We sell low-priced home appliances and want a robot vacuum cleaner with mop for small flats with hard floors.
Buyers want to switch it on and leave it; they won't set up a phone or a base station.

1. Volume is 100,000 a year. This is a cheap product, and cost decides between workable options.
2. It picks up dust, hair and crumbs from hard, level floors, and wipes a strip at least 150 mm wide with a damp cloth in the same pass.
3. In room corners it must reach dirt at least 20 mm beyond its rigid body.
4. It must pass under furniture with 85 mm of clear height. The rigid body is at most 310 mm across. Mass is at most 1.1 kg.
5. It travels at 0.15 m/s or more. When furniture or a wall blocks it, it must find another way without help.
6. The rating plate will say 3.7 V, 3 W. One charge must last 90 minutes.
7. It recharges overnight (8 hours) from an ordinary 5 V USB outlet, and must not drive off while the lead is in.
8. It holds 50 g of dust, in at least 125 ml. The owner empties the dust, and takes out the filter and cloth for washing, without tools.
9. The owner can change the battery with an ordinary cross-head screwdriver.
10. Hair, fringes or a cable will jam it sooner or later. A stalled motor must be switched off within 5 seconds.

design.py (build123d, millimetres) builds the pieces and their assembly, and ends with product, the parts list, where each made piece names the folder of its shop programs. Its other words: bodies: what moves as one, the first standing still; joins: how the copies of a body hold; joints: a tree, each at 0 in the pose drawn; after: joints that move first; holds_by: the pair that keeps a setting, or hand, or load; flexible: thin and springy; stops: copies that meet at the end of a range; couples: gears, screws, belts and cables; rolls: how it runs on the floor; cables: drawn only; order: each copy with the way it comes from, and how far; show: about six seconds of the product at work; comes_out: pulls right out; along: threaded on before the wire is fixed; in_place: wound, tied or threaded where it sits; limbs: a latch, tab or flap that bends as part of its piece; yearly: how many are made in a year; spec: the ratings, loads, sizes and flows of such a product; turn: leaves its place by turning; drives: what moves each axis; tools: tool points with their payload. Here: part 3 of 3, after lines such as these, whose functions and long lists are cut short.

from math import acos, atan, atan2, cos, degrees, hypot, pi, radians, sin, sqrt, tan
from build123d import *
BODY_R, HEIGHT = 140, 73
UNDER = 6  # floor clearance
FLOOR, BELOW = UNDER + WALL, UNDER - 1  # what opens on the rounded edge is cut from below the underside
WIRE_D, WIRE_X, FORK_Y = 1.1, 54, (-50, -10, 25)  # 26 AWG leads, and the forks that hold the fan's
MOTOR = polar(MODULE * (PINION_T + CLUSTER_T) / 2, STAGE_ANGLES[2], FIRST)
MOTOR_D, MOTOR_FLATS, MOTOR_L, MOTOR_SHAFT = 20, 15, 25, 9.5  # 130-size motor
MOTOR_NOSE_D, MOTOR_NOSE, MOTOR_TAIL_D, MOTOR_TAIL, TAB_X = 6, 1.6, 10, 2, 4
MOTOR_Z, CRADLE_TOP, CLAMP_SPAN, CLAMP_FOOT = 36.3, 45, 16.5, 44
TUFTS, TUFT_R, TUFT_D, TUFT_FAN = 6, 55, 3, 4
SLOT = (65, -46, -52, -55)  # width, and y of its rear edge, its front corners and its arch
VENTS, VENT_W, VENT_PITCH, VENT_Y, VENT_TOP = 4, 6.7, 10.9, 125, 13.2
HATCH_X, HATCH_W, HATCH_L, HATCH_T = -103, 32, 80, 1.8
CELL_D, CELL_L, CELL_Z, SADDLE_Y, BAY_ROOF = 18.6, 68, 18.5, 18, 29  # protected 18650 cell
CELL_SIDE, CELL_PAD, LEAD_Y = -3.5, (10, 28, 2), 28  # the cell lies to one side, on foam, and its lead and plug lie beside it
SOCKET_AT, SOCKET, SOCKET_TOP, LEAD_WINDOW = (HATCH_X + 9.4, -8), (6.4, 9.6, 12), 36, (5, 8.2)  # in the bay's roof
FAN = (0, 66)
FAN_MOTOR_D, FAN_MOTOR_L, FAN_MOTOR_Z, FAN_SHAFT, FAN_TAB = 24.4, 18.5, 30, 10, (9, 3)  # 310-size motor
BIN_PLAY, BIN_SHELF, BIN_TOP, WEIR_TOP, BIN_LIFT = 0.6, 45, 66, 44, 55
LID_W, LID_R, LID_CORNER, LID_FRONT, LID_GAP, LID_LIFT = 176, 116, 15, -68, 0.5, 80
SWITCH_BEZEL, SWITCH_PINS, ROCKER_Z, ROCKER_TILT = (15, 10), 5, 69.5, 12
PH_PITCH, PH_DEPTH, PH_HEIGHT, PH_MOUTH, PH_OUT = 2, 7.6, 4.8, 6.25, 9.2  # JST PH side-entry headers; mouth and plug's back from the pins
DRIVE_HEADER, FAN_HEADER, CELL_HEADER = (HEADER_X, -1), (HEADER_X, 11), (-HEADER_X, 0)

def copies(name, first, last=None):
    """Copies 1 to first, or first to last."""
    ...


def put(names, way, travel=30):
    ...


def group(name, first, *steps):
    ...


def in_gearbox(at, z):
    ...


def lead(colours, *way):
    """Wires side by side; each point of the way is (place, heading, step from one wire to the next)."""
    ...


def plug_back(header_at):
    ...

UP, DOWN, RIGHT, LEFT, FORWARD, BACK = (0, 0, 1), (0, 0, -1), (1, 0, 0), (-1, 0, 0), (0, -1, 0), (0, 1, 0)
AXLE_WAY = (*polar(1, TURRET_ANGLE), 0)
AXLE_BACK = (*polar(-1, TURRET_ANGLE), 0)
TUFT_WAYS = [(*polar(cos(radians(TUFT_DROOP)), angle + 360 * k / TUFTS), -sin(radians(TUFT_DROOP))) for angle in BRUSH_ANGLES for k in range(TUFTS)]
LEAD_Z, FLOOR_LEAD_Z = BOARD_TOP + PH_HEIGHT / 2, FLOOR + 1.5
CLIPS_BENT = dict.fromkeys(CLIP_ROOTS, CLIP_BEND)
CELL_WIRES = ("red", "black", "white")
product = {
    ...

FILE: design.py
    # Charging rail: 5 V, 0.3 A from a USB lead, through jack J1, the resettable fuse F2 with its clamp D4 (wrong adapter) and diode D5 (wrong polarity)
    # to the linear charger U1, which lights the lamp and watches the cell's thermistor.
    # Cell rail: 3.7 V, 0.8 A running, 1.5 A with one motor stalled and under 2 A at the start, from the protected cell by its own lead to the socket in the bay,
    # and on by the red, black and white lead to its header.
    # Motor rail: 3.7 V through the resettable 1.1 A fuse F1 (short circuits) and the rocker switch SW1 (the stop control); it returns by the jack's break contact, which stops the motors while charging.
    # Drive motor: 0.38 A from J3 by the blue and brown lead, switched by Q1. Fan motor: 0.43 A from J4 by the yellow and green lead, switched by Q2.
    # A stalled motor draws about 1 A: the comparator U2 cuts off either one within 3 s above 0.7 A, until the robot is switched off. There are no obstacle or drop sensors, brakes or encoders.
    "cables": [
        *lead(CELL_WIRES, (plug_back(CELL_HEADER), LEFT, (0, PH_PITCH, 0)), ((-72, -64, LEAD_Z - 1), BACK, (1.4, 0, 0)), ((-72, SOCKET_AT[1] - 14, 52), BACK, (1.4, 0, 0)),
              ((-84, SOCKET_AT[1], 49), LEFT, (0, PH_PITCH, 0)), ((*SOCKET_AT, SOCKET_TOP + 4), DOWN, (0, PH_PITCH, 0)), ((*SOCKET_AT, SOCKET_TOP), DOWN, (0, PH_PITCH, 0))),
        *lead(CELL_WIRES, ((HATCH_X + CELL_SIDE + CELL_D / 2, LEAD_Y, CELL_Z - 1), RIGHT, (0, 0, 1.2)), ((SOCKET_AT[0] + 1.2, LEAD_Y - 6, CELL_Z - 2), FORWARD, (0, 0, 1.2)),
              ((SOCKET_AT[0], SOCKET_AT[1] + 8, CELL_Z - 5.5), FORWARD, (0, 0, 1.2)), ((*SOCKET_AT, SOCKET_TOP - SOCKET[2] + PH_MOUTH - PH_OUT), UP, (0, PH_PITCH, 0))),
        *lead(("blue", "brown"), (plug_back(DRIVE_HEADER), RIGHT, (0, PH_PITCH, 0)), ((48, -95, LEAD_Z), FORWARD, (1.5, 0, 0)), ((48, -104, LEAD_Z), FORWARD, (1.5, 0, 0)),
              ((42, -119, LEAD_Z - 1), (-1, -1, 0), (1.1, -1.1, 0)), ((29, -125, LEAD_Z - 1.5), LEFT, (0, -1.5, 0)),
              (in_gearbox((MOTOR[0], MOTOR[1] - MOTOR_FLATS / 2 - 2.4), MOTOR_Z + MOTOR_L - 2.8), BACK, (-2 * TAB_X, 0, 0))),
        *lead(("yellow", "green"), (plug_back(FAN_HEADER), RIGHT, (0, PH_PITCH, 0)), ((WIRE_X, -86, LEAD_Z - 1), FORWARD, (1.3, 0, 0)),
              ((WIRE_X, -99, 46), DOWN, (1.3, 0, 0)), ((WIRE_X, -99, 22), DOWN, (1.3, 0, 0)), ((WIRE_X, -86, FLOOR_LEAD_Z), BACK, (1.3, 0, 0)),
              *[((WIRE_X, y, FLOOR_LEAD_Z), BACK, (1.3, 0, 0)) for y in (*FORK_Y, 45)], ((33, FAN[1], FLOOR_LEAD_Z + 0.5), LEFT, (0, 1.6, 0)),
              ((FAN[0] + FAN_TAB[0] + 0.2, FAN[1], FAN_MOTOR_Z - FAN_MOTOR_L - 1.3), LEFT, (0, 2 * FAN_TAB[1], 0))),
    ],
    "order": [
        {"put": ["Base-1"]},
        *[step for k in (1, 2) for step in (
            group(f"rear wheel {k}", f"Rear wheel-{k}", put(f"Rear tyre-{k}", RIGHT), put(f"Wheel pin-{k}", RIGHT)), put(f"@rear wheel {k}", DOWN, 40))],
        put("Lip-1", UP), put("Clamp strip-1", UP), put(copies("Strip screw", 3), UP),
        group("axle", "Axle-1", put("Crown gear-1", AXLE_WAY, 40), put("Drive wheel-1", AXLE_WAY), put("Drive wheel-2", AXLE_BACK),
              put("Drive tyre-1", AXLE_WAY), put("Drive tyre-2", AXLE_BACK)),
        group("upright shaft", "Output shaft-1", put("Bevel pinion-1", DOWN)),
        group("turret", "Turret carrier-1", put("@upright shaft", DOWN, 45), put("Thrust washer-1", UP)),
        group("reverser", "Reverser shaft-1", put("Output gear-2", UP)),
        group("drive motor", "Gear cover-1", put(["Drive motor-1", "Drive motor rotor-1"], UP, 40), put("Pinion-1", DOWN), put("Motor clamp-1", UP), put(copies("Clamp screw", 2), UP)),
        # The turret stays open until gear and pulleys are on, so that an anvil backs the foot of the drive shaft while they are pressed.
        group("gearbox", "Gear case-1", put(copies("Gear pin", 2), UP), put("@turret", DOWN), put("Cluster gear-1", UP), put("Cluster gear-2", UP), put("Output gear-1", UP),
              put("@reverser", UP), put("@drive motor", UP), put(copies("Case screw", 4), UP), put(copies("Pulley", 2), UP),
              put("@axle", DOWN), put("Turret cover-1", DOWN), put(copies("Turret screw", 2), DOWN)),
        put("@gearbox", UP, 60), put(copies("Gearbox screw", 3), UP),
        put(copies("Spindle", 2), UP, 60), {"put": ["Long belt-1", "Short belt-1"], "in_place": "wound"},  # endless, and stretched 7 % over their pulleys
        put(copies("Spindle cap", 2), UP, 40), put(copies("Cap screw", 4), UP, 40),
        group("fan", "Scroll-1", put(["Fan motor-1", "Fan motor rotor-1"], DOWN), put(copies("Fan motor screw", 2), UP), put("Impeller-1", UP)),
        put("@fan", UP, 50), put("Fan cover-1", UP), put(copies("Fan screw", 4), UP, 40), put(["Duct gasket-1", "Fan gasket-1"], UP),
        put("Cell socket-1", DOWN, 40), put("Cell plug-2", DOWN), put("Cell-1", DOWN), group("hatch", "Hatch-1", put("Cell pad-1", UP)),
        {"put": ["@hatch"], "turn": {"at": [HATCH_X, -HATCH_L / 2, FLOOR], "axis": RIGHT, "angle": -12}, "path": [[0, 3, -0.7], [0, 0, -25]]},
        put("Hatch screw-1", DOWN),
        group("board", "Board-1", put(["Switch-1", "Switch rocker-1"], UP), put(["Charging jack-1", "Lamp-1", "Cell header-1", *copies("Motor header", 2)], UP)),
        put("@board", UP), put(copies("Board screw", 3), UP), put(copies("Motor plug", 2), RIGHT, 12), put("Cell plug-1", LEFT, 12),
        put("Shell-1", UP, 70), put(copies("Rim screw", 6), DOWN, 60),
        group("filter", "Filter mesh-1", {"put": ["Filter frame-1"], "in_place": "poured"}),  # injected round the mesh in its mould
        group("bin", "Bin-1", put("@filter", UP), put("Bin cover-1", UP)), put("@bin", UP, 60),
        put("Lid-1", UP),
        group("cloth", "Cloth-1", {"put": ["Hem thread-1"], "in_place": "threaded"}, *[put([f"Loop pad-{k}", f"Hook pad-{k}"], UP) for k in (1, 2, 3)]), put("@cloth", DOWN),
        *[step for k in (0, 1) for step in (
            group(f"brush {k + 1}", f"Brush hub-{k + 1}", *[put(f"Tuft-{n + 1}", TUFT_WAYS[n], 15) for n in range(k * TUFTS, (k + 1) * TUFTS)]), put(f"@brush {k + 1}", DOWN))],
        put(copies("Brush screw", 2), DOWN),
    ],
    "show": [
        {"move": {"switch": 2 * ROCKER_TILT}, "seconds": 0.4},
        {"move": {"drive shaft": -2520, "swivel": 2520, "fan": 3600}, "seconds": 2, "steady": True},
        {"move": {"drive shaft": -2700, "swivel": 2520, "fan": 4700}, "seconds": 0.6, "steady": True},
        {"move": {"drive shaft": -2880, "swivel": 2520, "fan": 5800}, "seconds": 0.6, "steady": True},
        {"move": {"drive shaft": -4320, "swivel": 3960, "fan": 7900}, "seconds": 1.2, "steady": True},
        {"move": {"switch": 0}, "seconds": 0.3},
        {"move": CLIPS_BENT, "seconds": 0.1}, {"move": {"lid": LID_LIFT}, "seconds": 0.7}, {"move": {"bin": BIN_LIFT}, "seconds": 0.7},
    ],
    "spec": {"size": [None, None, HEIGHT], "grams": 916, "volts": 3.7, "watts": 3, "run_hours": 1.5,
             "flows": [{"of": "air", "in": [0, (SLOT[1] + SLOT[3]) / 2, UNDER + 1], "out": [*FAN, BIN_TOP - 6], "bore": 5},
                       {"of": "air", "in": [*FAN, BIN_SHELF + 3], "out": [VENT_PITCH / 2, VENT_Y + 3, FLOOR], "bore": 5}]},
}
